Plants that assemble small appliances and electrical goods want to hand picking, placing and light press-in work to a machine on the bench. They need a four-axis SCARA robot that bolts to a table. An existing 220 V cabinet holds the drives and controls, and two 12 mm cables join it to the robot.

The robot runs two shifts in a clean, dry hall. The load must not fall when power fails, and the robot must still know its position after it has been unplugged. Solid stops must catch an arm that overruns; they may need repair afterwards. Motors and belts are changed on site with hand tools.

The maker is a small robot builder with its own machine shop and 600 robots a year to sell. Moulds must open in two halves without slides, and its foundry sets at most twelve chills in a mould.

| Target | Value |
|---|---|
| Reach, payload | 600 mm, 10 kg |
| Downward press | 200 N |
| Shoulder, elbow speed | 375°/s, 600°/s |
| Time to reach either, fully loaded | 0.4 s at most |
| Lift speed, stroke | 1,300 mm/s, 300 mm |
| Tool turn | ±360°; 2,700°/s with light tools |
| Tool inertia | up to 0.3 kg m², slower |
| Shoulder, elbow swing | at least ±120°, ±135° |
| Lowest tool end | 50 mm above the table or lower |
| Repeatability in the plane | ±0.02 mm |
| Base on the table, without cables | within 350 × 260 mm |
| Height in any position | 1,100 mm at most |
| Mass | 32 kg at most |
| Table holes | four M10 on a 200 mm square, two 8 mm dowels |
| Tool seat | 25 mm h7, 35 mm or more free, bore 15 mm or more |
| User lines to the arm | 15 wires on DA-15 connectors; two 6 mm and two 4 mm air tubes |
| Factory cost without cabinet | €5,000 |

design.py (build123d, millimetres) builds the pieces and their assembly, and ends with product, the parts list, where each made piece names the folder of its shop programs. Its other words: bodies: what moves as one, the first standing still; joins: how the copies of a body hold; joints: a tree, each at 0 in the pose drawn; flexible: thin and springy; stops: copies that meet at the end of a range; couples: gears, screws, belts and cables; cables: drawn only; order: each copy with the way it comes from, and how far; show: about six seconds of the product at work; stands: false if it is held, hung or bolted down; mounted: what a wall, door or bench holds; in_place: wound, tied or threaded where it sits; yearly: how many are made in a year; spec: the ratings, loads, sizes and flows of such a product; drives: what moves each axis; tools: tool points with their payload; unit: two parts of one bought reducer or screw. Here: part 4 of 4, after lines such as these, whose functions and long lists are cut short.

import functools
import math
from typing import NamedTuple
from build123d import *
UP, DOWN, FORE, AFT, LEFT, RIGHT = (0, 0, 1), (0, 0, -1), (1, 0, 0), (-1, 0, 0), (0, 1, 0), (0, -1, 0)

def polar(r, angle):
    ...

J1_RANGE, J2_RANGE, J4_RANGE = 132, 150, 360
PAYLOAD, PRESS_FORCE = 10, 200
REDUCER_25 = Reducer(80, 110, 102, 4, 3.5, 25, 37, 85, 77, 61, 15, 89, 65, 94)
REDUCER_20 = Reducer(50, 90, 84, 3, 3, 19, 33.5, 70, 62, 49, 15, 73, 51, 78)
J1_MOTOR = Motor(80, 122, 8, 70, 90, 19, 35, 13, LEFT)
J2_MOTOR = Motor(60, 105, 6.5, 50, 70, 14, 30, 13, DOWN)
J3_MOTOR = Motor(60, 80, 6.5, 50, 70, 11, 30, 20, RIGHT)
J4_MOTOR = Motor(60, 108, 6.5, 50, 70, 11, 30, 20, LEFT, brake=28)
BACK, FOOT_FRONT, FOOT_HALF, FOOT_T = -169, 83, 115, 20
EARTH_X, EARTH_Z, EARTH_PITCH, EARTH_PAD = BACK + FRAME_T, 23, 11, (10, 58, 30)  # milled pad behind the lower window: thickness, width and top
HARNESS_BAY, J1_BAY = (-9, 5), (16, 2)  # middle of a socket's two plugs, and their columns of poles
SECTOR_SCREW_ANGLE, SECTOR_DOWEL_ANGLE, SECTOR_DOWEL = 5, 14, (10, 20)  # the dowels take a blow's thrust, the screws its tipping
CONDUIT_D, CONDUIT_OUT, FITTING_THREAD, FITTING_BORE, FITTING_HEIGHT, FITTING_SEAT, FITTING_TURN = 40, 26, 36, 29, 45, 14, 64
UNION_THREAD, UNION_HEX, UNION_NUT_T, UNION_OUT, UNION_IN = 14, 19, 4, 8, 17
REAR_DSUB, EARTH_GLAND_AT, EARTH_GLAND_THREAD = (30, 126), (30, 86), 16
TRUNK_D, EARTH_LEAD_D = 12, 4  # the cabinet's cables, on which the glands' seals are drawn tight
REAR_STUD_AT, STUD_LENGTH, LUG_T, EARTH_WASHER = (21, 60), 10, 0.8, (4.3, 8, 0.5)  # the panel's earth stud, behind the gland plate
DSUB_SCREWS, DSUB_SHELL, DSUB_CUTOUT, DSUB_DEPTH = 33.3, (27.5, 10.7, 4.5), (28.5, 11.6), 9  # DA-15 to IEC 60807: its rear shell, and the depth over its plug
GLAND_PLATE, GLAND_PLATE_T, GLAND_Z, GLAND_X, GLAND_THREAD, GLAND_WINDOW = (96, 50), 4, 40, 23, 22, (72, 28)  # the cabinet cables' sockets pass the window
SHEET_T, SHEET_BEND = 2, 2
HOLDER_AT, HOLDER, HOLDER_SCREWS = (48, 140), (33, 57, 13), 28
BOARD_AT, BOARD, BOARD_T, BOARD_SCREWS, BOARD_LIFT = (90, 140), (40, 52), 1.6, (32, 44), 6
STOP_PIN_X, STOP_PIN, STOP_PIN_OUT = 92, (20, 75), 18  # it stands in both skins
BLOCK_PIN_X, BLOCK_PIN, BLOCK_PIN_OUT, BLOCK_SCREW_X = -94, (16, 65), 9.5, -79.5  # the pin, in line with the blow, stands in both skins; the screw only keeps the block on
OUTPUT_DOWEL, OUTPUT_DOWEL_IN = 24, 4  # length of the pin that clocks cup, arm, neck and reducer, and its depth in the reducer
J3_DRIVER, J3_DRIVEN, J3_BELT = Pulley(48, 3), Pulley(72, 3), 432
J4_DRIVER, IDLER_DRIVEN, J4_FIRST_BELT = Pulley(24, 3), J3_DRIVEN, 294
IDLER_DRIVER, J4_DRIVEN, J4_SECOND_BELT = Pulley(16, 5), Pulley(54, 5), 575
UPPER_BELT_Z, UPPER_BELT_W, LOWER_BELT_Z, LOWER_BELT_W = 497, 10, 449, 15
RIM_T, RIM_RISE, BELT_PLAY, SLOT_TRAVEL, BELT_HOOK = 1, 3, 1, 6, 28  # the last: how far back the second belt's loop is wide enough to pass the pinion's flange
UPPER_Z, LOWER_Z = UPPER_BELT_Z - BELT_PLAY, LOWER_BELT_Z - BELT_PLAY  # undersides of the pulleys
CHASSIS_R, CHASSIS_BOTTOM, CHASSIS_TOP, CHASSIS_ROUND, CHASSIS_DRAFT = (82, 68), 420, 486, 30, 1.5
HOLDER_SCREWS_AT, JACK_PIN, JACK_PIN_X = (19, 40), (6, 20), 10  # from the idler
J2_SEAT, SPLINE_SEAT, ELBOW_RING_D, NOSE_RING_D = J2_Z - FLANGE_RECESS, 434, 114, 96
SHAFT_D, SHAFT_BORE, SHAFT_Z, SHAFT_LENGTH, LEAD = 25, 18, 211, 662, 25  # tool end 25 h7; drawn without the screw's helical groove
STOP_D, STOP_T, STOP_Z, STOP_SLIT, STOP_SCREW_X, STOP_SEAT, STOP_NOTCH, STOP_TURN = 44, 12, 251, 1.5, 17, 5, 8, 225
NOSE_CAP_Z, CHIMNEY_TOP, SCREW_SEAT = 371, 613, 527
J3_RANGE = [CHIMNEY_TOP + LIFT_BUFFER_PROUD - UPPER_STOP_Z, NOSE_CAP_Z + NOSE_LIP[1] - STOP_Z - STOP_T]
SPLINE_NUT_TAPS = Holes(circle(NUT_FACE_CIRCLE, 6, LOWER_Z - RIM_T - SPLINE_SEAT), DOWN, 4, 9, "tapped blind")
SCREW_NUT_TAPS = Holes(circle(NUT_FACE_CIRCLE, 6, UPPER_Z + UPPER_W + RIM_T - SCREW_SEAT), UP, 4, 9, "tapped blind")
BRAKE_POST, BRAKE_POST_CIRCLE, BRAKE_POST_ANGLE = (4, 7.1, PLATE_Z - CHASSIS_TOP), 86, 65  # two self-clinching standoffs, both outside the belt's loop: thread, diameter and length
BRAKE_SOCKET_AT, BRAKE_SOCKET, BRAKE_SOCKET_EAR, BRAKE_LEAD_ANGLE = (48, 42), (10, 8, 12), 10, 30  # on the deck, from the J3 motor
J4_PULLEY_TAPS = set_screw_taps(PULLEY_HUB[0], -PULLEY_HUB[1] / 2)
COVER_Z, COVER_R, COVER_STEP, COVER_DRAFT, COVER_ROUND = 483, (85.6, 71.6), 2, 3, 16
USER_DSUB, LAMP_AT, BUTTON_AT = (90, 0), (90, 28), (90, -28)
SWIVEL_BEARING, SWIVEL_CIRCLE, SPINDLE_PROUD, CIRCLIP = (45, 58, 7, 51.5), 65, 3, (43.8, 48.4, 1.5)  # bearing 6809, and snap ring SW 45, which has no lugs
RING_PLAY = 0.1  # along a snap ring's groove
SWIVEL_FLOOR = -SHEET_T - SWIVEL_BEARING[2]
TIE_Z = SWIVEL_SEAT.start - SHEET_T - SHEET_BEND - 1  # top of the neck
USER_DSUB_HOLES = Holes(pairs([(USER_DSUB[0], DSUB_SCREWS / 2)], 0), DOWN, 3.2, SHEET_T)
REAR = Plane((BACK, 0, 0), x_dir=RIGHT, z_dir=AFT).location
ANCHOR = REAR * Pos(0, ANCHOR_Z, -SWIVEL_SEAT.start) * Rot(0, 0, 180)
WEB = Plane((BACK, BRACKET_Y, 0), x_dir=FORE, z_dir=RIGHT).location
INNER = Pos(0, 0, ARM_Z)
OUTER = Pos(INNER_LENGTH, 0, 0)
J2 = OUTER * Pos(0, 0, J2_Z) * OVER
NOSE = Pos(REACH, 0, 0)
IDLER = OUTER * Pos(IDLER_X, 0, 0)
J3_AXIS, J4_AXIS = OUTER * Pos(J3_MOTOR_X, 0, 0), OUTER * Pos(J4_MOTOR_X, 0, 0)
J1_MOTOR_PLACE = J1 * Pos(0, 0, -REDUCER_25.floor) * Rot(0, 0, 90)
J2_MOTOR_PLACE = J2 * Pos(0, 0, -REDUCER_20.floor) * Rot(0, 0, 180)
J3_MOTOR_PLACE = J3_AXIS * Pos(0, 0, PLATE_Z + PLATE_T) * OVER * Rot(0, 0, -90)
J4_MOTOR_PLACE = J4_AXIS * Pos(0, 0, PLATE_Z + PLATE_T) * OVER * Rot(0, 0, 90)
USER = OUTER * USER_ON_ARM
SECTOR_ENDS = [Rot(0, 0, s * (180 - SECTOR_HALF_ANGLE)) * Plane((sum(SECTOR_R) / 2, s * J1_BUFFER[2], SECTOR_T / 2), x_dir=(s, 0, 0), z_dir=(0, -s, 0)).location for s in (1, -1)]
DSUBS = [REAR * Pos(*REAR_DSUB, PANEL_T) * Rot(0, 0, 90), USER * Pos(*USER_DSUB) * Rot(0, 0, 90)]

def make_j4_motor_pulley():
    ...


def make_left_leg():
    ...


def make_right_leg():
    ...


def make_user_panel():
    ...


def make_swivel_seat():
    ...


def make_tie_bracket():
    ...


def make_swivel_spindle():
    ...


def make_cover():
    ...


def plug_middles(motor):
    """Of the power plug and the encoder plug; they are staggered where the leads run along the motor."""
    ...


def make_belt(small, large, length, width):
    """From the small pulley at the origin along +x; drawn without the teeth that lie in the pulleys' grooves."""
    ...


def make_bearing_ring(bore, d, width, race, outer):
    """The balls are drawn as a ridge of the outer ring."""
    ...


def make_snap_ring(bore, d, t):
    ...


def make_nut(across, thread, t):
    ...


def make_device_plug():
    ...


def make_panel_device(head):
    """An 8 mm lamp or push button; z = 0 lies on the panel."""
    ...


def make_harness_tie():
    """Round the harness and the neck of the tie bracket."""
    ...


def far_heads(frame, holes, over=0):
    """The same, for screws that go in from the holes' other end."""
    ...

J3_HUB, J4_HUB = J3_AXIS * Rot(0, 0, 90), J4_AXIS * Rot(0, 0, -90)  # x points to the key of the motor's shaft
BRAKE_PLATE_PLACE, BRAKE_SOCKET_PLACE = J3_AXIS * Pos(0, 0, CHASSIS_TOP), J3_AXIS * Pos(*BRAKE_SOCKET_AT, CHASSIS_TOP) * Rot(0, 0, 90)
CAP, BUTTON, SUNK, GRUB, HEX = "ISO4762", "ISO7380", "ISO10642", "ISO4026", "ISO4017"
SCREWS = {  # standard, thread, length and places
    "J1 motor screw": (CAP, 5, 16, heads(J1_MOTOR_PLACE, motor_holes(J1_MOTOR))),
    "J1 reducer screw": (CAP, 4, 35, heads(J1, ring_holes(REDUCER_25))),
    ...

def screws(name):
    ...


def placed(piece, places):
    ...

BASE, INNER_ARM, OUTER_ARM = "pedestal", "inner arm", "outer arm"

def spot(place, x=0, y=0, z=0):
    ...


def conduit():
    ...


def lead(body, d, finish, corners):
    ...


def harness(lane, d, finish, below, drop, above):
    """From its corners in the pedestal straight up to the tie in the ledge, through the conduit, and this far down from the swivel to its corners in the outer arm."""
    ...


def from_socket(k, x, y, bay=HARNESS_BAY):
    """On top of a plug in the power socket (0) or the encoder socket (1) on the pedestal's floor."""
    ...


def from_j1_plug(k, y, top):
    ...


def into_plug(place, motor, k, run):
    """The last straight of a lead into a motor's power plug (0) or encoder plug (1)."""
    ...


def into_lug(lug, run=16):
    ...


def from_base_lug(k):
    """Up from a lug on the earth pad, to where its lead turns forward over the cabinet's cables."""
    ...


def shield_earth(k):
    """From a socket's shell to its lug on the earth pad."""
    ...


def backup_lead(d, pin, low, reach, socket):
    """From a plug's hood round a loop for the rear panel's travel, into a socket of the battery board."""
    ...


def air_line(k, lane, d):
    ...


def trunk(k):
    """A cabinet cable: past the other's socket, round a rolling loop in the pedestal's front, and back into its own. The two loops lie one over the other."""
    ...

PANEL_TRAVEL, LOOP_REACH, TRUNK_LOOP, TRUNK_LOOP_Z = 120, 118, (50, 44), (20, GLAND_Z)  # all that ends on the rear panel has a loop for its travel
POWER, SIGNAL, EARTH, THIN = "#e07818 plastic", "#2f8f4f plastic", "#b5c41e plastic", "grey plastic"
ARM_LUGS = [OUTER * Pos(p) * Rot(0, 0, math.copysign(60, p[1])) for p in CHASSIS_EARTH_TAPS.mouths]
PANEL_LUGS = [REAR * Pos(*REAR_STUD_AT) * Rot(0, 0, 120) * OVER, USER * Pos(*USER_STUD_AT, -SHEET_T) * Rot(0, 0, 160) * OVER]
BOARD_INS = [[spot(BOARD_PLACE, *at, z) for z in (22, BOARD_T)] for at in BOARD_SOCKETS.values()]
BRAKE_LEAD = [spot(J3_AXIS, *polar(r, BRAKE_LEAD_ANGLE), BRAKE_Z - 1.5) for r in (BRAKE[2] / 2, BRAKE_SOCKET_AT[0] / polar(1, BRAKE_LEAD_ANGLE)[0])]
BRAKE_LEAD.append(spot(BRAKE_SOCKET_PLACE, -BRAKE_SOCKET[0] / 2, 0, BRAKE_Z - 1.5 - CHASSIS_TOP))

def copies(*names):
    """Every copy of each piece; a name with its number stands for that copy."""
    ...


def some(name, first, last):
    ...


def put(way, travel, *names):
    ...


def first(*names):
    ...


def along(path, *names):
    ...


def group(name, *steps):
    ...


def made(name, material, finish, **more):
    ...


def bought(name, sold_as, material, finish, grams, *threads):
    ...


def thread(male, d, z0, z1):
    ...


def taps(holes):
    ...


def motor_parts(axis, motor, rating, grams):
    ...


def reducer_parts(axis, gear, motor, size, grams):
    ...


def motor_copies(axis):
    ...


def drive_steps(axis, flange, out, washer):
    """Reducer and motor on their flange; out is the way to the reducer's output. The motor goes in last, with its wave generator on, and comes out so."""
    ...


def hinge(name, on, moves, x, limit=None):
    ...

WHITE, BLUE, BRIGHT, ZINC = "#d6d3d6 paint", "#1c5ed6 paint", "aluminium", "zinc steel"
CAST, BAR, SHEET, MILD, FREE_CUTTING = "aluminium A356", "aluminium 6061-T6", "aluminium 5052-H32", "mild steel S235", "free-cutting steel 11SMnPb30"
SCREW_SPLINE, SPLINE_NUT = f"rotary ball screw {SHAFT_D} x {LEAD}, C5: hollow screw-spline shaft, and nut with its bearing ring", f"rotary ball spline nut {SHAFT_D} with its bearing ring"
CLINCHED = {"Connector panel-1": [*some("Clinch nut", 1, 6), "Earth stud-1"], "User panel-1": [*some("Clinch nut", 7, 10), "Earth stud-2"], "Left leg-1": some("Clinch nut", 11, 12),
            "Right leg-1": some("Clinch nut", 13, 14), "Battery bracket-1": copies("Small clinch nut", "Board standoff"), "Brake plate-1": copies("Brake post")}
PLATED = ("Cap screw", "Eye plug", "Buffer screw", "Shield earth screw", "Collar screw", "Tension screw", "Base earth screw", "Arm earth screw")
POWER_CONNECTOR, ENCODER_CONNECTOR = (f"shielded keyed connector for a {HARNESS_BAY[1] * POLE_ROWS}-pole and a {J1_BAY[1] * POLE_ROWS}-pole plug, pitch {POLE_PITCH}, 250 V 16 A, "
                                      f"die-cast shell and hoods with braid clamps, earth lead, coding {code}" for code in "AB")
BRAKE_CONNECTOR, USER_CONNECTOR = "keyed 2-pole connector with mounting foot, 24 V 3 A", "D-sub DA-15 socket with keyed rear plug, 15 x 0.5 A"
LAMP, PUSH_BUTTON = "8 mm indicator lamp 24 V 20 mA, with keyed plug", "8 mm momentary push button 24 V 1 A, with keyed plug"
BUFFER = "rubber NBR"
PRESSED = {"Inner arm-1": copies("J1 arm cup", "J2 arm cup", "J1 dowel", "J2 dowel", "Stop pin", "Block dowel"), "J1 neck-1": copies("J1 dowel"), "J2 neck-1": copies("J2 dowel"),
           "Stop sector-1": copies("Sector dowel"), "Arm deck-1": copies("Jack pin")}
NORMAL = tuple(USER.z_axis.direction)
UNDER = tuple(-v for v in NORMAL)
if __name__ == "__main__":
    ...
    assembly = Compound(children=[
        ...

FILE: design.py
        J4_HUB * Pos(0, 0, UPPER_Z) * make_j4_motor_pulley(),  # J4 motor pulley-1
        J3_AXIS * Pos(0, 0, UPPER_BELT_Z) * make_belt(J3_DRIVER, J3_DRIVEN, J3_BELT, UPPER_BELT_W),  # J3 belt-1
        J4_AXIS * Pos(0, 0, UPPER_BELT_Z) * make_belt(J4_DRIVER, IDLER_DRIVEN, J4_FIRST_BELT, UPPER_BELT_W),  # J4 first belt-1
        IDLER * Pos(0, 0, LOWER_BELT_Z) * make_belt(IDLER_DRIVER, J4_DRIVEN, J4_SECOND_BELT, LOWER_BELT_W),  # J4 second belt-1

        OUTER * make_left_leg(),  # Left leg-1
        OUTER * make_right_leg(),  # Right leg-1
        USER * make_user_panel(),  # User panel-1
        USER * make_swivel_seat(),  # Swivel seat-1
        USER * Pos(0, 0, SWIVEL_FLOOR) * make_bearing_ring(*SWIVEL_BEARING, True),  # Swivel outer ring-1
        USER * Pos(0, 0, SWIVEL_FLOOR) * make_bearing_ring(*SWIVEL_BEARING, False),  # Swivel inner ring-1
        USER * make_swivel_spindle(),  # Swivel spindle-1
        USER * Pos(0, 0, SWIVEL_FLOOR - CIRCLIP[2] - RING_PLAY / 2) * make_snap_ring(*CIRCLIP),  # Circlip-1
        *placed(make_tie_bracket(), [USER, ANCHOR]),  # Tie bracket
        *placed(make_harness_tie(), [place * Pos(0, 0, TIE_Z) for place in (USER, ANCHOR)]),  # Harness tie
        *placed(make_nut(5.5, 3, 2.4), far_heads(USER, USER_DSUB_HOLES)),  # Jack nut
        USER * Pos(*LAMP_AT) * make_panel_device(6),  # Run lamp-1
        USER * Pos(*BUTTON_AT) * make_panel_device(4),  # Brake button-1
        USER * Pos(*LAMP_AT) * make_device_plug(),  # Lamp plug-1
        USER * Pos(*BUTTON_AT) * make_device_plug(),  # Button plug-1
        *placed(make_nut(10, 8, 2), [USER * Pos(*p, -SHEET_T - 2) for p in (LAMP_AT, BUTTON_AT)]),  # Panel nut
        OUTER * Pos(0, 0, COVER_Z) * make_cover(),  # Cover-1

        *screws("J1 motor screw"),  # J1 motor screw
        *screws("J1 reducer screw"),  # J1 reducer screw
        *screws("J1 shaft screw"),  # J1 shaft screw
        *screws("J1 washer screw"),  # J1 washer screw
        *screws("J1 output screw"),  # J1 output screw
        *screws("Top plate screw"),  # Top plate screw
        *screws("Sector screw"),  # Sector screw
        *screws("Buffer screw"),  # Buffer screw
        *screws("Eye plug"),  # Eye plug
        *screws("Base earth screw"),  # Base earth screw
        *screws("Shield earth screw"),  # Shield earth screw
        *screws("Socket screw"),  # Socket screw
        *screws("Ledge screw"),  # Ledge screw
        *screws("Panel screw"),  # Panel screw
        *screws("Gland plate screw"),  # Gland plate screw
        *screws("Bracket screw"),  # Bracket screw
        *screws("Cell holder screw"),  # Cell holder screw
        *screws("Board screw"),  # Board screw
        *screws("Block screw"),  # Block screw
        *screws("Lid screw"),  # Lid screw
        *screws("Cap screw"),  # Cap screw
        *screws("J2 motor screw"),  # J2 motor screw
        *screws("J2 reducer screw"),  # J2 reducer screw
        *screws("J2 shaft screw"),  # J2 shaft screw
        *screws("J2 washer screw"),  # J2 washer screw
        *screws("J2 output screw"),  # J2 output screw
        *screws("J2 flange screw"),  # J2 flange screw
        *screws("Spline ring screw"),  # Spline ring screw
        *screws("Screw ring screw"),  # Screw ring screw
        *screws("Housing screw"),  # Housing screw
        *screws("J4 pulley screw"),  # J4 pulley screw
        *screws("J3 pulley screw"),  # J3 pulley screw
        *screws("Nose cap screw"),  # Nose cap screw
        *screws("Collar screw"),  # Collar screw
        *screws("Retainer screw"),  # Retainer screw
        *screws("Idler rim screw"),  # Idler rim screw
        *screws("Idler end screw"),  # Idler end screw
        *screws("Holder screw"),  # Holder screw
        *screws("J3 motor screw"),  # J3 motor screw
        *screws("J4 motor screw"),  # J4 motor screw
        *screws("J3 set screw"),  # J3 set screw
        *screws("J4 set screw"),  # J4 set screw
        *screws("Hub set screw"),  # Hub set screw
        *screws("Hub end screw"),  # Hub end screw
        *screws("Brake socket screw"),  # Brake socket screw
        *screws("Brake screw"),  # Brake screw
        *screws("Brake post screw"),  # Brake post screw
        *screws("Deck screw"),  # Deck screw
        *screws("Plate screw"),  # Plate screw
        *screws("Tension screw"),  # Tension screw
        *screws("Arm earth screw"),  # Arm earth screw
        *screws("Leg screw"),  # Leg screw
        *screws("User panel screw"),  # User panel screw
        *screws("Swivel screw"),  # Swivel screw
        *screws("Tie bracket screw"),  # Tie bracket screw
        *screws("Cover screw"),  # Cover screw
        *screws("Chimney screw"),  # Chimney screw
    ])

product = {
    "name": "SCARA robot, 600 mm reach, 10 kg payload",
    "yearly": 600,
    "pieces": {
        **made("Pedestal", CAST, WHITE), **made("Conduit ledge", CAST, WHITE), **made("Chassis", CAST, BLUE),
        **made("Stop sector", BAR, WHITE), **made("Top plate", BAR, WHITE), **made("Connector panel", SHEET, WHITE), **made("Gland plate", SHEET, "#5a5c5c paint"),
        **made("Battery bracket", "steel DC01", ZINC), **made("Battery board", "FR4", "green plastic"),
        **made("J1 neck", BAR, BRIGHT), **made("J2 neck", BAR, BRIGHT), **made("J2 motor flange", BAR, BRIGHT), **made("Generator washer", "steel C45", "blackened steel"),
        **made("Inner arm", "aluminium 6063-T6", WHITE), **made("End cap", "ABS", "#1c5ed6 plastic"), **made("Access lid", SHEET, WHITE), **made("Stop block", "PA6", "#c9c6c9 plastic"),
        **made("J1 buffer", "PA6", "#d6d3d6 plastic"), **made("J1 arm cup", BAR, BRIGHT), **made("J2 arm cup", BAR, BRIGHT),
        **made("Nose cap", "acetal (POM)", "#dedbde plastic"), **made("Stop collar", "stainless steel 303", "stainless steel"), **made("Cover", "PC-ABS", "#d6d3d6 plastic"),
        **made("Lift buffer", BUFFER, "#d6d3d6 rubber"), **made("Nose buffer", BUFFER, "#d6d3d6 rubber"), **made("Arm deck", BAR, BRIGHT), **made("Brake plate", SHEET, BRIGHT),
        **made("Nut housing", BAR, BRIGHT), **made("Stop sleeve", BAR, BRIGHT), **made("Idler holder", BAR, BRIGHT),
        **made("J3 nut pulley", BAR, BRIGHT), **made("J4 nut pulley", BAR, BRIGHT), **made("J3 motor pulley", BAR, BRIGHT), **made("Idler pulley", BAR, BRIGHT),
        **made("Idler shaft", "steel C45", "blackened steel"), **made("Brake hub", "steel C45", "blackened steel"),
        **made("Inner spacer", FREE_CUTTING, "blackened steel"),
        **made("Small rim", SHEET, BRIGHT), **made("Large rim", SHEET, BRIGHT), **made("Motor plate", MILD, ZINC),
        **made("Bearing retainer", MILD, ZINC), **made("Tie bracket", "steel DC01", ZINC),
        **made("Left leg", MILD, ZINC), **made("Right leg", MILD, ZINC), **made("User panel", "steel DC01", WHITE),
        **made("Swivel seat", BAR, BRIGHT), **made("Swivel spindle", BAR, BRIGHT),

        **motor_parts("J1", J1_MOTOR, "750 W 2.39 N m", 2200), **motor_parts("J2", J2_MOTOR, "400 W 1.27 N m", 1150),
        **motor_parts("J3", J3_MOTOR, "200 W 0.64 N m", 800), **motor_parts("J4", J4_MOTOR, "200 W 0.64 N m with 24 V brake", 1100),
        **reducer_parts("J1", REDUCER_25, J1_MOTOR, 25, 1310), **reducer_parts("J2", REDUCER_20, J2_MOTOR, 20, 810),
        **bought("Shaft", SCREW_SPLINE, "steel", "#a9a5a9 steel", 1160),
        **bought("Screw nut", SCREW_SPLINE, "steel", "steel", 520, *taps(SCREW_NUT_TAPS)), **bought("Screw nut ring", SCREW_SPLINE, "steel", "steel", 260),
        **bought("Spline nut", SPLINE_NUT, "steel", "steel", 610, *taps(SPLINE_NUT_TAPS)), **bought("Spline nut ring", SPLINE_NUT, "steel", "steel", 260),
        **bought("Brake", "spring-applied brake 24 V 7 W, 1.3 N m", "steel", "blackened steel", 230), **bought("Brake disc", "spring-applied brake 24 V 7 W, 1.3 N m", "bakelite", "brown plastic", 10),
        **bought("J3 belt", f"toothed belt S3M {J3_BELT} x {UPPER_BELT_W}", "rubber CR", "black rubber", 10),
        **bought("J4 first belt", f"toothed belt S3M {J4_FIRST_BELT} x {UPPER_BELT_W}", "rubber CR", "black rubber", 7),
        **bought("J4 second belt", f"toothed belt S5M {J4_SECOND_BELT} x {LOWER_BELT_W}", "rubber CR", "black rubber", 30),
        **bought("J4 motor pulley", f"timing pulley S3M {J4_DRIVER.teeth} teeth x {UPPER_BELT_W}, with hub, bore 11 H7 and keyway", "steel", "blackened steel", 31, *(t for h in J4_PULLEY_TAPS for t in taps(h))),
        **bought("Idler pinion", f"flanged timing pulley S5M {IDLER_DRIVER.teeth} teeth x {LOWER_BELT_W}, bore 12 H7 and keyway", "steel", "blackened steel", 50),
        "Pinion outer ring": {"bought": "BEARING 6201"}, "Pinion inner ring": {"bought": "BEARING 6201"},
        "Idler outer ring": {"bought": "BEARING 6001"}, "Idler inner ring": {"bought": "BEARING 6001"}, "Lock nut": {"bought": "ISO4032 M4"},
        **bought("Swivel outer ring", "ball bearing 6809-2RS, 45 x 58 x 7", "steel", "steel", 22), **bought("Swivel inner ring", "ball bearing 6809-2RS, 45 x 58 x 7", "steel", "steel", 18),
        "Circlip": {"bought": "snap ring SW 45, without lugs, 43.8 x 48.4 x 1.5", "material": "spring steel", "finish": "blackened steel", "grams": 3.8, "flexible": True},
        "Shaft ring": {"bought": "snap ring SW 25, without lugs, 24 x 27 x 1.2", "material": "spring steel", "finish": "blackened steel", "grams": 1.1, "flexible": True},
        **bought("Key", "parallel key DIN 6885 A 4 x 4 x 12", "steel", "steel", 1.4), **bought("Idler washer", "large washer DIN 440, 5.5 x 18 x 2", "steel", ZINC, 3.6),
        **bought("Holder washer", "large washer DIN 440, 5.5 x 18 x 2", "steel", ZINC, 3.6), **bought("Hub washer", "large washer DIN 522, 4.3 x 15 x 1.5", "steel", ZINC, 1.9),
        **bought("Idler shim", "shim ring 12 x 17 x 1", "steel", "steel", 0.9), **bought("Earth washer", "serrated lock washer DIN 6798 A 4.3", "steel", ZINC, 0.14),
        **bought("Stop pin", f"hardened and ground pull dowel pin ISO 8735 A {STOP_PIN[0]} m6 x {STOP_PIN[1]}", "steel", "steel", 173),
        **bought("Block dowel", f"hardened and ground pull dowel pin ISO 8735 A {BLOCK_PIN[0]} m6 x {BLOCK_PIN[1]}", "steel", "steel", 96),
        **bought("Sector dowel", f"hardened dowel pin ISO 8734 {SECTOR_DOWEL[0]} m6 x {SECTOR_DOWEL[1]}", "steel", "steel", 12),
        "J1 dowel": {"bought": f"ISO2338 {REDUCER_25.screw}x{OUTPUT_DOWEL}"}, "J2 dowel": {"bought": f"ISO2338 {REDUCER_20.screw}x{OUTPUT_DOWEL}"}, "Jack pin": {"bought": f"ISO2338 {JACK_PIN[0]}x{JACK_PIN[1]}"},
        **bought("Motor post", "hexagon standoff M5 x 25, male-female", "steel", ZINC, 16, thread(True, 5, 0, -10), thread(False, 5, 25, 15)),
        "Board standoff": {"bought": f"STANDOFF M3x{SHEET_T + BOARD_LIFT}"}, "Brake post": {"bought": f"STANDOFF M{BRAKE_POST[0]}x{BRAKE_POST[2]}"}, "Clinch nut": {"bought": "CLINCH M4"}, "Small clinch nut": {"bought": "CLINCH M3"},
        "Earth stud": {"bought": f"STUD M4x{STUD_LENGTH}"}, "Earth nut": {"bought": "ISO4032 M4"}, "Jack nut": {"bought": "ISO4032 M3"},
        "Harness tie": {"bought": "cable tie 4.8 x 200", "material": "PA6", "finish": "black plastic", "grams": 1, "flexible": True},
        **bought("Conduit fitting", "conduit fitting M36 x 1.5 for 40 mm conduit, with clip", "PA6", "#333333 plastic", 45, thread(True, FITTING_THREAD, 0, -11)),
        **bought("Conduit clip", "conduit fitting M36 x 1.5 for 40 mm conduit, with clip", "stainless steel", "stainless steel", 8),
        **bought("Cable gland", "cable gland M22 x 1.5 for 10 to 14 mm", "PA6", "#333333 plastic", 12, thread(True, GLAND_THREAD, 0, -8)),
        **bought("Earth gland", "flat cable gland M16 x 1.5 for 3 to 7 mm", "PA6", "white plastic", 3, thread(True, EARTH_GLAND_THREAD, 0, -8)),
        **bought("Gland nut", "gland lock nut M16 x 1.5", "PA6", "white plastic", 1.2, thread(False, EARTH_GLAND_THREAD, 0, 5)),
        **bought("Large union", "bulkhead push-in union for 6 mm tube, M14 x 1", "brass", "#9a6424 brass", 22, thread(True, UNION_THREAD, 0, UNION_OUT)),
        **bought("Small union", "bulkhead push-in union for 4 mm tube, M14 x 1", "brass", "#9a6424 brass", 22, thread(True, UNION_THREAD, 0, UNION_OUT)),
        **bought("Release ring", "bulkhead push-in union for 4 mm tube, M14 x 1", "acetal", "black plastic", 0.4),
        **bought("Union nut", "bulkhead nut M14 x 1", "brass", "#9a6424 brass", 5, thread(False, UNION_THREAD, 0, UNION_NUT_T)),
        **bought("User connector", USER_CONNECTOR, "PBT-GF30", "#55483f plastic", 7), **bought("User plug", USER_CONNECTOR, "PA6", "black plastic", 2),
        **bought("Jack screw", "D-sub jack screw M3", "brass", "nickel", 1, thread(True, 3, 0, -6)),
        **bought("Power socket", POWER_CONNECTOR, "aluminium", "nickel", 85), **bought("Power plug", POWER_CONNECTOR, "aluminium", "nickel", 38), **bought("J1 power plug", POWER_CONNECTOR, "aluminium", "nickel", 20),
        **bought("Encoder socket", ENCODER_CONNECTOR, "aluminium", "nickel", 85), **bought("Encoder plug", ENCODER_CONNECTOR, "aluminium", "nickel", 38), **bought("J1 encoder plug", ENCODER_CONNECTOR, "aluminium", "nickel", 20),
        **bought("Brake socket", BRAKE_CONNECTOR, "PA6", "white plastic", 2), **bought("Brake plug", BRAKE_CONNECTOR, "PA6", "white plastic", 1.5),
        **bought("Earth lug", "ring terminal M4 for 2.5 mm2", "copper", "tin", 1.5),
        **bought("Cell holder", "holder for two AA cells, two leads to each", "PP", "black plastic", 8), **bought("Cell", "lithium thionyl chloride primary cell ER14505 (AA), 3.6 V 2.4 Ah", "steel", "#7a3fa0 plastic", 18),
        **bought("Run lamp", LAMP, "brass", "#e8a020 plastic", 4, thread(True, 8, 0, -9) | {"pitch": 0.75}), **bought("Lamp plug", LAMP, "PA6", "white plastic", 0.3),
        **bought("Brake button", PUSH_BUTTON, "brass", "black plastic", 4, thread(True, 8, 0, -9) | {"pitch": 0.75}), **bought("Button plug", PUSH_BUTTON, "PA6", "white plastic", 0.3),
        **bought("Panel nut", "panel nut M8 x 0.75", "brass", "nickel", 0.6, thread(False, 8, 0, 2) | {"pitch": 0.75}),
        **{name: {"bought": f"{standard} M{d}x{length}", "finish": ZINC if name in PLATED else "stainless steel" if standard not in (CAP, GRUB) else "blackened steel"}
           for name, (standard, d, length, _) in SCREWS.items()},
    },
    "bodies": {
        BASE: copies("Pedestal"),
        "J1 rotor": copies("J1 rotor", "J1 wave generator", "Generator washer-1", "J1 shaft screw", "J1 washer screw"),
        INNER_ARM: copies("Inner arm", "End cap", "Cap screw", "Access lid", "Lid screw", "Stop pin", "Stop block", "Block screw", "Block dowel",
                          *(f"{axis} {part}" for axis in ("J1", "J2") for part in ("neck", "spline seal", "circular spline", "bearing inner ring", "arm cup", "dowel", "output screw"))),
        "J2 rotor": copies("J2 rotor", "J2 wave generator", "Generator washer-2", "J2 shaft screw", "J2 washer screw"),
        OUTER_ARM: copies("Chassis", "J2 motor flange", "J2 flange screw", "J2 motor seal", "J2 flexspline", "J2 flexspline seal", "J2 bearing outer ring", "J2 reducer screw",
                          *(f"{axis} {part}" for axis in ("J2", "J3", "J4") for part in ("motor", "encoder", "motor screw")),
                          "Spline nut ring", "Spline ring screw", "Nose cap", "Nose buffer", "Nose cap screw", "Nut housing", "Housing screw", "Screw nut ring", "Screw ring screw", "Stop sleeve", "Lift buffer",
                          "Arm deck", "Deck screw",
                          "Idler holder", "Holder screw", "Holder washer", "Jack pin", "Idler outer ring", "Pinion outer ring", "Bearing retainer", "Retainer screw", "Motor post", "Motor plate", "Plate screw", "Tension screw", "Lock nut",
                          "Brake", "Brake plate", "Brake post", "Brake post screw", "Brake screw", "Brake socket", "Brake plug", "Brake socket screw", "J3 belt", "J4 first belt", "J4 second belt",
                          *some("Earth lug", 4, 5), *some("Earth washer", 4, 5), "Arm earth screw",
                          "Earth lug-7", "Earth washer-7", "Earth stud-2", "Earth nut-2", *some("Clinch nut", 7, 14), "Jack nut", "Tie bracket-1", *some("Tie bracket screw", 1, 2), "Harness tie-1",
                          "Left leg", "Right leg", "Leg screw", "User panel", "User panel screw", "Swivel seat", "Swivel outer ring", "Swivel screw",
                          *some("Large union", 3, 4), *some("Small union", 3, 4), *some("Release ring", 3, 4), *some("Union nut", 5, 8), "User connector-2", "User plug-2", *some("Jack screw", 3, 4),
                          "Run lamp", "Lamp plug", "Brake button", "Button plug", "Panel nut", "Cover", "Cover screw", "Chimney screw"),
        "swivel": copies("Swivel spindle", "Swivel inner ring", "Circlip", "Conduit fitting-2", "Conduit clip-2"),
        "J3 rotor": copies("J3 rotor", "J3 motor pulley", "J3 set screw", "Brake hub", "Hub set screw", "Hub washer", "Hub end screw", "Brake disc"),
        "screw nut": copies("Screw nut", "J3 nut pulley", "Small rim-1", "Small rim-2", "J3 pulley screw"),
        "J4 rotor": copies("J4 rotor", "J4 motor pulley", "J4 set screw"),
        "idler": copies("Idler shaft", "Idler inner ring", "Pinion inner ring", "Inner spacer", "Idler shim", "Key-1", "Key-2", "Idler pinion", "Idler pulley", "Small rim-3", "Small rim-4", "Idler rim screw",
                        "Idler washer-1", "Idler washer-2", "Idler end screw"),
        "spline nut": copies("Spline nut", "J4 nut pulley", "Large rim", "J4 pulley screw"),
        "shaft": copies("Shaft", "Stop collar", "Collar screw", "Shaft ring"),
    },
    "joins": [*([collar, "Shaft-1", "clamp"] for collar in copies("Stop collar")), *([cell, "Cell holder-1", "snap"] for cell in copies("Cell")), *([f"Harness tie-{k}", f"Tie bracket-{k}", "tie"] for k in (1, 2)),
              ["Lift buffer-1", "Stop sleeve-1", "glue"],
              *([part, host, "press"] for host, parts in (CLINCHED | PRESSED).items() for part in parts)],

    "joints": [  # the controller limits J1, J2 and J4; the stop pin meets a buffer of the sector at 137 degrees, and the rib the block at 155
        hinge("J1", BASE, INNER_ARM, spot(INNER), J1_RANGE),
        hinge("J2", INNER_ARM, OUTER_ARM, spot(J2), J2_RANGE),
        hinge("J4", OUTER_ARM, "spline nut", spot(NOSE, z=SPLINE_SEAT), J4_RANGE),
        # From buffer to buffer. The controller uses 300 mm of it, which keeps the shaft's end above the mounting face.
        {"name": "J3", "type": "slide", "on": "spline nut", "moves": "shaft", "at": list(spot(NOSE, z=SPLINE_SEAT)), "axis": list(UP), "range": J3_RANGE},
        hinge("J1 rotor", BASE, "J1 rotor", spot(J1_MOTOR_PLACE)),
        hinge("J2 rotor", OUTER_ARM, "J2 rotor", spot(J2_MOTOR_PLACE)),
        hinge("screw nut", OUTER_ARM, "screw nut", spot(NOSE, z=SCREW_SEAT)),
        hinge("J3 rotor", OUTER_ARM, "J3 rotor", spot(J3_MOTOR_PLACE)),
        hinge("idler", OUTER_ARM, "idler", spot(IDLER, z=CHASSIS_TOP)),
        hinge("J4 rotor", OUTER_ARM, "J4 rotor", spot(J4_MOTOR_PLACE)),
        hinge("conduit swivel", OUTER_ARM, "swivel", spot(USER)) | {"axis": list(NORMAL)},
    ],
    "stops": [{"joint": "J3", "at": J3_RANGE[0], "between": ["Stop collar-2", "Lift buffer-1"]}, {"joint": "J3", "at": J3_RANGE[1], "between": ["Stop collar-1", "Nose buffer-1"]}],
    "couples": [  # each flexspline is fixed to its motor's flange, so the reducer gives one more than its nominal ratio
        {"follows": "J1 rotor", "drive": "J1", "ratio": REDUCER_25.ratio + 1, "between": ["J1 wave generator-1", "J1 circular spline-1"], "unit": True},
        {"follows": "J2 rotor", "drive": "J2", "ratio": -REDUCER_20.ratio - 1, "between": ["J2 wave generator-1", "J2 flexspline-1"], "unit": True},
        # The screw nut also turns with J4, degree for degree, or the shaft would climb its helix; only its share from J3 is coupled
        {"follows": "screw nut", "drive": "J3", "ratio": -360 / LEAD, "between": ["Screw nut-1", "Shaft-1"], "unit": True},
        {"follows": "J3 rotor", "drive": "screw nut", "between": ["J3 motor pulley-1", "J3 nut pulley-1"], "belt": "J3 belt-1"},
        {"follows": "idler", "drive": "J4", "between": ["Idler pinion-1", "J4 nut pulley-1"], "belt": "J4 second belt-1"},
        {"follows": "J4 rotor", "drive": "idler", "between": ["J4 motor pulley-1", "Idler pulley-1"], "belt": "J4 first belt-1"},
    ],
    "drives": [  # J1 and J2 are rated by their reducers; J3 and J4 by motor torque x ratio, less 10 to 17 % of losses
        {"joint": "J1", "by": ["J1 motor-1", "J1 rotor-1"], "rated": 82, "peak": 178, "speed": 375, "brake": False},
        {"joint": "J2", "by": ["J2 motor-1", "J2 rotor-1"], "rated": 33, "peak": 73, "speed": 600, "brake": False},
        {"joint": "J3", "by": ["J3 motor-1", "J3 rotor-1"], "rated": PRESS_FORCE, "peak": 600, "speed": 1300, "brake": True, "with": "J4"},
        {"joint": "J4", "by": ["J4 motor-1", "J4 rotor-1"], "rated": 5.8, "peak": 17.4, "speed": 2700, "brake": True},
    ],
    "tools": [{"on": "Shaft-1", "at": list(spot(NOSE, z=SHAFT_Z)), "payload_kg": PAYLOAD}],
    # The cabinet (200 to 230 V AC, 1.6 kW, left out) holds one servo drive for each axis and the two-channel stop circuit, which
    # brakes the axes by their drives and then cuts the drives and the brake outputs (stop category 1), so that both brakes close.
    # A drive that trips shorts its motor's windings. The cabinet's two cables come through the glands and end in the keyed sockets;
    # each socket takes one plug from the conduit's harness and one from J1.
    # Power socket:   J1 motor, drive 1, 220 V, 4.7 A (14 A peak), 4 x 1 mm2, straight to the motor
    #                 J2 motor, drive 2, 220 V, 2.8 A (8.5 A peak), 4 x 0.75 mm2, through the conduit
    #                 J3 motor, drive 3, 220 V, 1.6 A (4.8 A peak), 4 x 0.5 mm2, through the conduit
    #                 J4 motor, drive 4, as J3, with two more cores for its brake (24 V, 0.3 A, brake output of drive 4)
    #                 J3 brake, 24 V, 0.3 A, brake output of drive 3; run lamp, 24 V, 20 mA, servo-on output; two cores each
    #                 18 of the harness plug's 20 poles are used, and 4 of the J1 plug's 8
    # Encoder socket: four encoders, each with three shielded pairs: 5 V, 0.15 A from its drive, RS-485, and 3.6 V back-up
    #                 brake release button, 24 V, 10 mA, to an input of the controller, two cores
    #                 an encoder takes five poles (5 V, RS-485 and its shield's drain): with the button 17 of 20, and 5 of the J1 plug's 8
    # Back-up:        two 3.6 V cells, under 0.2 mA, through the diodes of the battery board to its two outputs. The back-up pairs take no pole:
    #                 they run on out of the plugs' hoods, that of J1 to the 2-pin output, those of J2, J3 and J4 to the 6-pin one,
    #                 so all four encoders keep their turn counts with the cabinet unplugged
    # Shields:        every braid, of motor and encoder leads and of the cabinet's cables, is clamped all round in its hood or shell;
    #                 the hoods seat on the shells, and each shell has its own lead to the earth pad
    # User:           15 cores of 0.5 A between the two DA-15 sockets; four air tubes, 0.59 MPa, between the unions
    # Earth:          2.5 mm2 through the white gland to the pedestal, from there to the rear panel and the chassis, and on to the user panel;
    #                 each lug has its own screw or stud, a serrated washer and a bare face; the ledge is bonded by its bare milled back,
    #                 and the inner arm holds no lead
    # The harness is gripped by a tie in the ledge and by one under the swivel, and twists freely in the conduit between them.
    "cables": [
        conduit(), trunk(0), trunk(1),
        lead(BASE, 6, POWER, from_j1_plug(0, 0.5, spot(J1_MOTOR_PLACE, *plug_middles(J1_MOTOR)[0])[2]) + into_plug(J1_MOTOR_PLACE, J1_MOTOR, 0, 0)[1:]),
        lead(BASE, 5, SIGNAL, from_j1_plug(1, 4, 178) + into_plug(J1_MOTOR_PLACE, J1_MOTOR, 1, 33)),
        harness(1, 6, POWER, from_socket(0, -6, -6), 34, into_plug(J2_MOTOR_PLACE, J2_MOTOR, 0, 38)),
        harness(9, 5, SIGNAL, from_socket(1, -6, 6), 33, into_plug(J2_MOTOR_PLACE, J2_MOTOR, 1, 14)),
        harness(2, 6, POWER, from_socket(0, -6, 6), 58, [(275, 35.5, 575), *into_plug(J3_MOTOR_PLACE, J3_MOTOR, 0, 70)]),
        harness(3, 5, SIGNAL, from_socket(1, 6, 6), 48, [(275, 35.5, 590), *into_plug(J3_MOTOR_PLACE, J3_MOTOR, 1, 70)]),
        harness(8, 6, POWER, from_socket(0, 6, -6), 56, into_plug(J4_MOTOR_PLACE, J4_MOTOR, 0, 30)),
        harness(7, 5, SIGNAL, from_socket(1, -6, -6), 45, into_plug(J4_MOTOR_PLACE, J4_MOTOR, 1, 30)),
        harness(11, 3, THIN, from_socket(0, 6, 6), 40, [(275, 35.5, 600), (375, 36, 596), (430, 50, 572), (500, 50, 550), spot(BRAKE_SOCKET_PLACE, z=BRAKE_SOCKET[2] + 40), spot(BRAKE_SOCKET_PLACE, z=BRAKE_SOCKET[2] + 8)]),
        lead(OUTER_ARM, 2.5, THIN, BRAKE_LEAD),
        harness(12, 2.5, THIN, from_socket(0, 0, 0), 36, [spot(USER, LAMP_AT[0] - 22, LAMP_AT[1], -36), spot(USER, *LAMP_AT, -14)]),
        harness(13, 2.5, THIN, from_socket(1, 6, -6), 36, [spot(USER, BUTTON_AT[0] - 22, BUTTON_AT[1], -36), spot(USER, *BUTTON_AT, -14)]),
        harness(5, 6, THIN, [spot(DSUBS[0], z=-DSUB_DEPTH), (BACK + 22, -33, REAR_DSUB[1]), (BACK + LOOP_REACH, -33, REAR_DSUB[1])], 46, [spot(USER, 55, 0, -47), spot(USER, *USER_DSUB, -DSUB_DEPTH)]),
        air_line(0, 4, 6), air_line(1, 6, 6), air_line(2, 10, 4), air_line(3, 14, 4),
        harness(0, 3, EARTH, [*from_base_lug(1), (-120, EARTH_PITCH, 56)], 32, [(*into_lug(ARM_LUGS[0])[0][:2], 575), *into_lug(ARM_LUGS[0])]),
        lead(BASE, EARTH_LEAD_D, EARTH, [*from_base_lug(0), (-75, -EARTH_PITCH, 56), spot(REAR, *EARTH_GLAND_AT, -94), spot(REAR, *EARTH_GLAND_AT, 9)]),
        lead(BASE, 3, EARTH, [*from_base_lug(2), (-75, 0, 56), (-75, 0, 98), *into_lug(PANEL_LUGS[0], 13)]),
        lead(OUTER_ARM, 3, EARTH, [*into_lug(PANEL_LUGS[1], 12)[::-1], *into_lug(ARM_LUGS[1])]),
        lead(BASE, 2, "red plastic", [spot(WEB, HOLDER_AT[0], HOLDER_AT[1] + HOLDER[1] / 2, 5), spot(WEB, HOLDER_AT[0], 180, 5), (*BOARD_INS[0][0][:2], 180), *BOARD_INS[0]]),
        backup_lead(2, from_socket(1, 0, -4, J1_BAY)[0], 90, 10, 1), backup_lead(3.5, from_socket(1, 12, -9)[0], 100, 22, 2), shield_earth(0), shield_earth(1),
    ],
    # Harness, conduit, fittings, ledge and user panel are built and tested on the bench as one cable unit, which unplugs at both ends;
    # its user panel passes the cover's opening edgewise. The steps leave cables out
    # For a belt or a motor of the outer arm, the upper collar comes off and the cover lifts along the conduit; for the J2 motor the user panel is set aside too.
    # The J1 motor drops 50 mm with its wave generator and leaves by the lower window. Both reducers stay bolted and both arms stay on.
    # The cells come out with the rear panel, while every cable stays connected.
    "order": [
        first("Pedestal"), *(put(AFT, 30, *some(name, 1, 3), *some(name, 8, 9)) for name in ("Earth lug", "Earth washer")), put(AFT, 30, "Base earth screw", "Shield earth screw"),
        along([[0, 0, 25], [-130, 0, 0]], "Power socket", "Power plug", "J1 power plug", "Encoder socket", "Encoder plug", "J1 encoder plug"), along([[0, 0, 80], [-130, 0, 0]], "Socket screw"),
        drive_steps("J1", "Top plate", UP, "Generator washer-1"), put(UP, 170, "@J1 drive"), put(UP, 30, "Top plate screw"),
        group("J1 stop", first("Stop sector"), put(DOWN, 15, "Sector dowel"),
              *(put(end.z_axis.direction, 30, f"{name}-{k}") for k, end in enumerate(SECTOR_ENDS, 1) for name in ("J1 buffer", "Buffer screw"))),
        put(UP, 30, "@J1 stop"), put(UP, 35, "Sector screw", "Eye plug"),
        # Cups, necks and O-rings are fast in the beam before it goes on, with their holes in line; the O-rings are held by their grease
        group("beam", first("Inner arm"), put(DOWN, 25, "J1 dowel"), put(UP, 25, "J2 dowel"), put(UP, 55, "J1 arm cup"), put(DOWN, 55, "J2 arm cup"), put(DOWN, 15, "J1 neck"), put(UP, 15, "J2 neck"),
              put(DOWN, 10, "J1 spline seal"), put(UP, 10, "J2 spline seal"), put(DOWN, 60, "Stop pin"), put(UP, 60, "Block dowel"), put(UP, 15, "Stop block"), put(UP, 20, "Block screw")),
        put(UP, 30, "@beam"), put(UP, 80, "J1 output screw"),
        group("elbow", first("Chassis"), drive_steps("J2", "J2 motor flange", DOWN, "Generator washer-2"), put(UP, 80, "@J2 drive"), put(UP, 130, "J2 flange screw")),
        put(UP, 20, "@elbow"), put(DOWN, 80, "J2 output screw"),
        put(UP, 120, "Spline nut", "Spline nut ring"), put(UP, 70, "Spline ring screw"), put(UP, 50, "Large rim-1"), put(UP, 50, "J4 nut pulley"),
        group("idler unit", first("Idler holder"), put(AFT, 10, *some("Lock nut", 5, 6)), put(AFT, 35, *some("Tension screw", 5, 6)), put(DOWN, 15, "Pinion outer ring", "Pinion inner ring"),
              put(DOWN, 10, "Bearing retainer"), put(DOWN, 15, "Retainer screw"), put(DOWN, 55, "Idler shaft"), put(UP, 45, "Inner spacer"), put(UP, 25, "Idler outer ring", "Idler inner ring"), put(UP, 20, "Idler shim"),
              put(FORE, 30, "Key-1", "Key-2"), put(DOWN, 25, "Idler pinion"), put(DOWN, 10, "Idler washer-1"), put(DOWN, 15, "Idler end screw-1"),
              group("idler wheel", first("Idler pulley"), put(DOWN, 10, "Small rim-3"), put(DOWN, 15, *some("Idler rim screw", 4, 6)), put(UP, 25, "J4 first belt"), put(UP, 15, "Small rim-4"), put(UP, 15, *some("Idler rim screw", 1, 3))),
              put(UP, 30, "@idler wheel"), put(UP, 10, "Idler washer-2"), put(UP, 15, "Idler end screw-2")),
        # The second belt is hooked on the pinion on the bench; as the deck comes down, its loop stands out ahead and is laid round the nut's pulley in plain view
        group("deck unit", first("Arm deck"), put(UP, 15, "Jack pin"), put(UP, 55, "@idler unit"), put(AFT, 20, *some("Holder washer", 1, 2)), put(FORE, 20, *some("Holder washer", 3, 4)),
              put(UP, 30, "Holder screw"), put(UP, 30, "Motor post"), along([[-BELT_HOOK, 0, 0], [0, 0, -30]], "J4 second belt")),
        put(UP, 70, "@deck unit"), put(UP, 50, "Deck screw"), put(UP, 30, "Large rim-2"), put(UP, 50, "J4 pulley screw"),
        group("nose", first("Nose cap"), put(UP, 45, "Nose buffer")), put(DOWN, 45, "@nose"), put(DOWN, 50, "Nose cap screw"),
        group("brake unit", first("Brake plate"), put(DOWN, 30, "Brake post"), put(UP, 25, "Brake", "Brake disc"), put(UP, 15, "Brake screw")),
        put(UP, 25, "@brake unit"), put(UP, 20, "Brake socket", "Brake plug"), put(UP, 20, "Brake socket screw"),
        group("lift unit", first("Shaft", "Screw nut", "Screw nut ring"), put(DOWN, 330, "Nut housing"), put(UP, 345, "Stop sleeve"), put(UP, 100, "Screw ring screw"), put(UP, 310, "Lift buffer"),
              put(DOWN, 305, "Small rim-2"), put(DOWN, 305, "J3 nut pulley"), put(DOWN, 305, "J3 belt"), put(DOWN, 305, "Small rim-1"), put(DOWN, 305, "J3 pulley screw")),
        put(UP, 330, "@lift unit"), put(UP, 70, "Housing screw"),
        group("J3 motor unit", first("Motor plate-1"), put(AFT, 10, *some("Lock nut", 1, 2)), put(AFT, 35, *some("Tension screw", 1, 2)), put(UP, 40, *motor_copies("J3")), put(UP, 90, "J3 motor screw"),
              put(DOWN, 35, "J3 motor pulley"), put(RIGHT, 70, "J3 set screw-1"), put(AFT, 50, "J3 set screw-2"), put(DOWN, 15, "Brake hub"), put(RIGHT, 70, "Hub set screw-1"), put(AFT, 50, "Hub set screw-2"),
              put(DOWN, 10, "Hub washer"), put(DOWN, 15, "Hub end screw")),
        # The pulley goes into the belt's loop and the hub into the brake's disc, which centres the brake; all six screws are driven from above
        put(UP, 40, "@J3 motor unit"), put(UP, 90, "Brake post screw"), put(UP, 90, *some("Plate screw", 1, 4)),
        *(group(leg, first(leg), put(UNDER, 10, *CLINCHED[f"{leg}-1"])) for leg in ("Left leg", "Right leg")), put(UP, 90, "@Left leg", "@Right leg"), put(UP, 180, "Leg screw"),
        group("J4 motor unit", first("Motor plate-2"), put(AFT, 10, *some("Lock nut", 3, 4)), put(AFT, 35, *some("Tension screw", 3, 4)), put(UP, 40, *motor_copies("J4")), put(UP, 120, "J4 motor screw"),
              put(DOWN, 35, "J4 motor pulley"), put(LEFT, 70, "J4 set screw-1"), put(FORE, 50, "J4 set screw-2")),
        put(UP, 170, "@J4 motor unit"), put(UP, 120, *some("Plate screw", 5, 8)), put(UP, 20, *some("Earth lug", 4, 5)), put(UP, 20, *some("Earth washer", 4, 5)), put(UP, 20, "Arm earth screw"),
        group("user unit", first("User panel"), put(UNDER, 10, *some("Clinch nut", 7, 10)), put(NORMAL, 15, "Earth stud-2"), put(UNDER, 15, "Earth lug-7"), put(UNDER, 15, "Earth washer-7"), put(UNDER, 15, "Earth nut-2"),
              put(NORMAL, 20, "User connector-2", "User plug-2"), put(NORMAL, 15, *some("Jack screw", 3, 4)), put(UNDER, 20, "Jack nut"),
              group("swivel unit", first("Swivel seat"), put(NORMAL, 15, "Swivel inner ring", "Swivel outer ring")), put(UNDER, 15, "@swivel unit"), put(NORMAL, 15, "Swivel screw"),
              # On the bench, with the spindle held by its flats, the fitting is tightened to 6 N m with a threadlocker for plastics
              group("spindle unit", first("Swivel spindle"), put(NORMAL, 20, "Conduit fitting-2", "Conduit clip-2")), put(NORMAL, 20, "@spindle unit"), put(UNDER, 10, "Circlip"),
              put(UNDER, 10, "Tie bracket-1"), put(UNDER, 25, *some("Tie bracket screw", 1, 2)),
              put(UNDER, 20, *some("Large union", 3, 4), *some("Small union", 3, 4), *some("Release ring", 3, 4)), put(NORMAL, 20, *some("Union nut", 5, 8)),
              put(NORMAL, 20, "Run lamp", "Lamp plug", "Brake button", "Button plug"), put(UNDER, 20, "Panel nut")),
        put(NORMAL, 40, "@user unit"), put(NORMAL, 20, "User panel screw"), {"put": ["Harness tie-1"], "in_place": "tied"},
        group("ledge unit", first("Conduit ledge"), put(UP, 20, "Conduit fitting-1", "Conduit clip-1"), put(FORE, 10, "Tie bracket-2"), put(FORE, 25, *some("Tie bracket screw", 3, 4)),
              {"put": ["Harness tie-2"], "in_place": "tied"}),
        put(AFT, 25, "@ledge unit"), put(AFT, 20, "Ledge screw"),
        group("rear unit", first("Connector panel"), put(FORE, 10, *some("Clinch nut", 1, 6)), put(AFT, 15, "Earth stud-1"), put(FORE, 15, "Earth lug-6"), put(FORE, 15, "Earth washer-6"), put(FORE, 15, "Earth nut-1"),
              put(AFT, 10, "Gland plate"), put(AFT, 15, "Gland plate screw"), put(AFT, 15, "Cable gland", "Earth gland", "User connector-1", "User plug-1"), put(AFT, 25, *some("Jack screw", 1, 2)), put(FORE, 15, "Gland nut"),
              put(FORE, 20, *some("Large union", 1, 2), *some("Small union", 1, 2), *some("Release ring", 1, 2)), put(AFT, 25, *some("Union nut", 1, 4)),
              group("battery unit", first("Battery bracket"), put(LEFT, 15, "Small clinch nut", "Board standoff"), put(RIGHT, 10, "Cell holder"), put(RIGHT, 20, "Cell holder screw"), put(RIGHT, 10, "Battery board"), put(RIGHT, 15, "Board screw"), put(RIGHT, 20, "Cell")),
              put(FORE, 25, "@battery unit"), put(FORE, 120, "Bracket screw")),
        put(AFT, PANEL_TRAVEL, "@rear unit"), put(AFT, 20, "Panel screw"),
        put(UP, 400, "Cover"), put(NORMAL, 50, "Cover screw"), put(UP, 20, "Chimney screw"),
        # The upper collar is slid past its place until the ring has snapped in, then drawn back over it and clamped; the steps leave that slide out
        put(DOWN, 60, "Stop collar-1"), put(UP, 20, "Stop collar-2"), put(UP, 10, "Shaft ring"), put((*polar(1, STOP_TURN + 90), 0), 35, "Collar screw"),
        put(UP, 10, "Access lid-1"), put(UP, 15, *some("Lid screw", 1, 4)), put(DOWN, 10, "Access lid-2"), put(DOWN, 15, *some("Lid screw", 5, 8)),
        put(AFT, 15, "End cap-1"), put(AFT, 25, *some("Cap screw", 1, 4)), put(FORE, 15, "End cap-2"), put(FORE, 25, *some("Cap screw", 5, 8)),
    ],
    "show": [
        {"move": {"J1": -40, "J2": -65, "J3": 90, "J4": 105}, "seconds": 1},
        {"move": {"J3": -170}, "seconds": 0.6},
        {"move": {"J3": 90}, "seconds": 0.6},
        {"move": {"J1": 45, "J2": 90, "J4": -135}, "seconds": 1.4},
        {"move": {"J3": -170, "J4": -45}, "seconds": 0.7},
        {"move": {"J3": 90}, "seconds": 0.6},
        {"move": {"J1": 0, "J2": 0, "J3": 0, "J4": 0}, "seconds": 1.1},
    ],
    "stands": False,
    "mounted": ["Pedestal-1"],
    "spec": {
        "grams": 25000,
        "loads": [{"on": "Shaft-1", "newtons": newtons, "way": list(way), "at": list(spot(NOSE, z=SHAFT_Z))} for newtons, way in ((round(9.81 * PAYLOAD), DOWN), (PRESS_FORCE, UP))],
    },
}
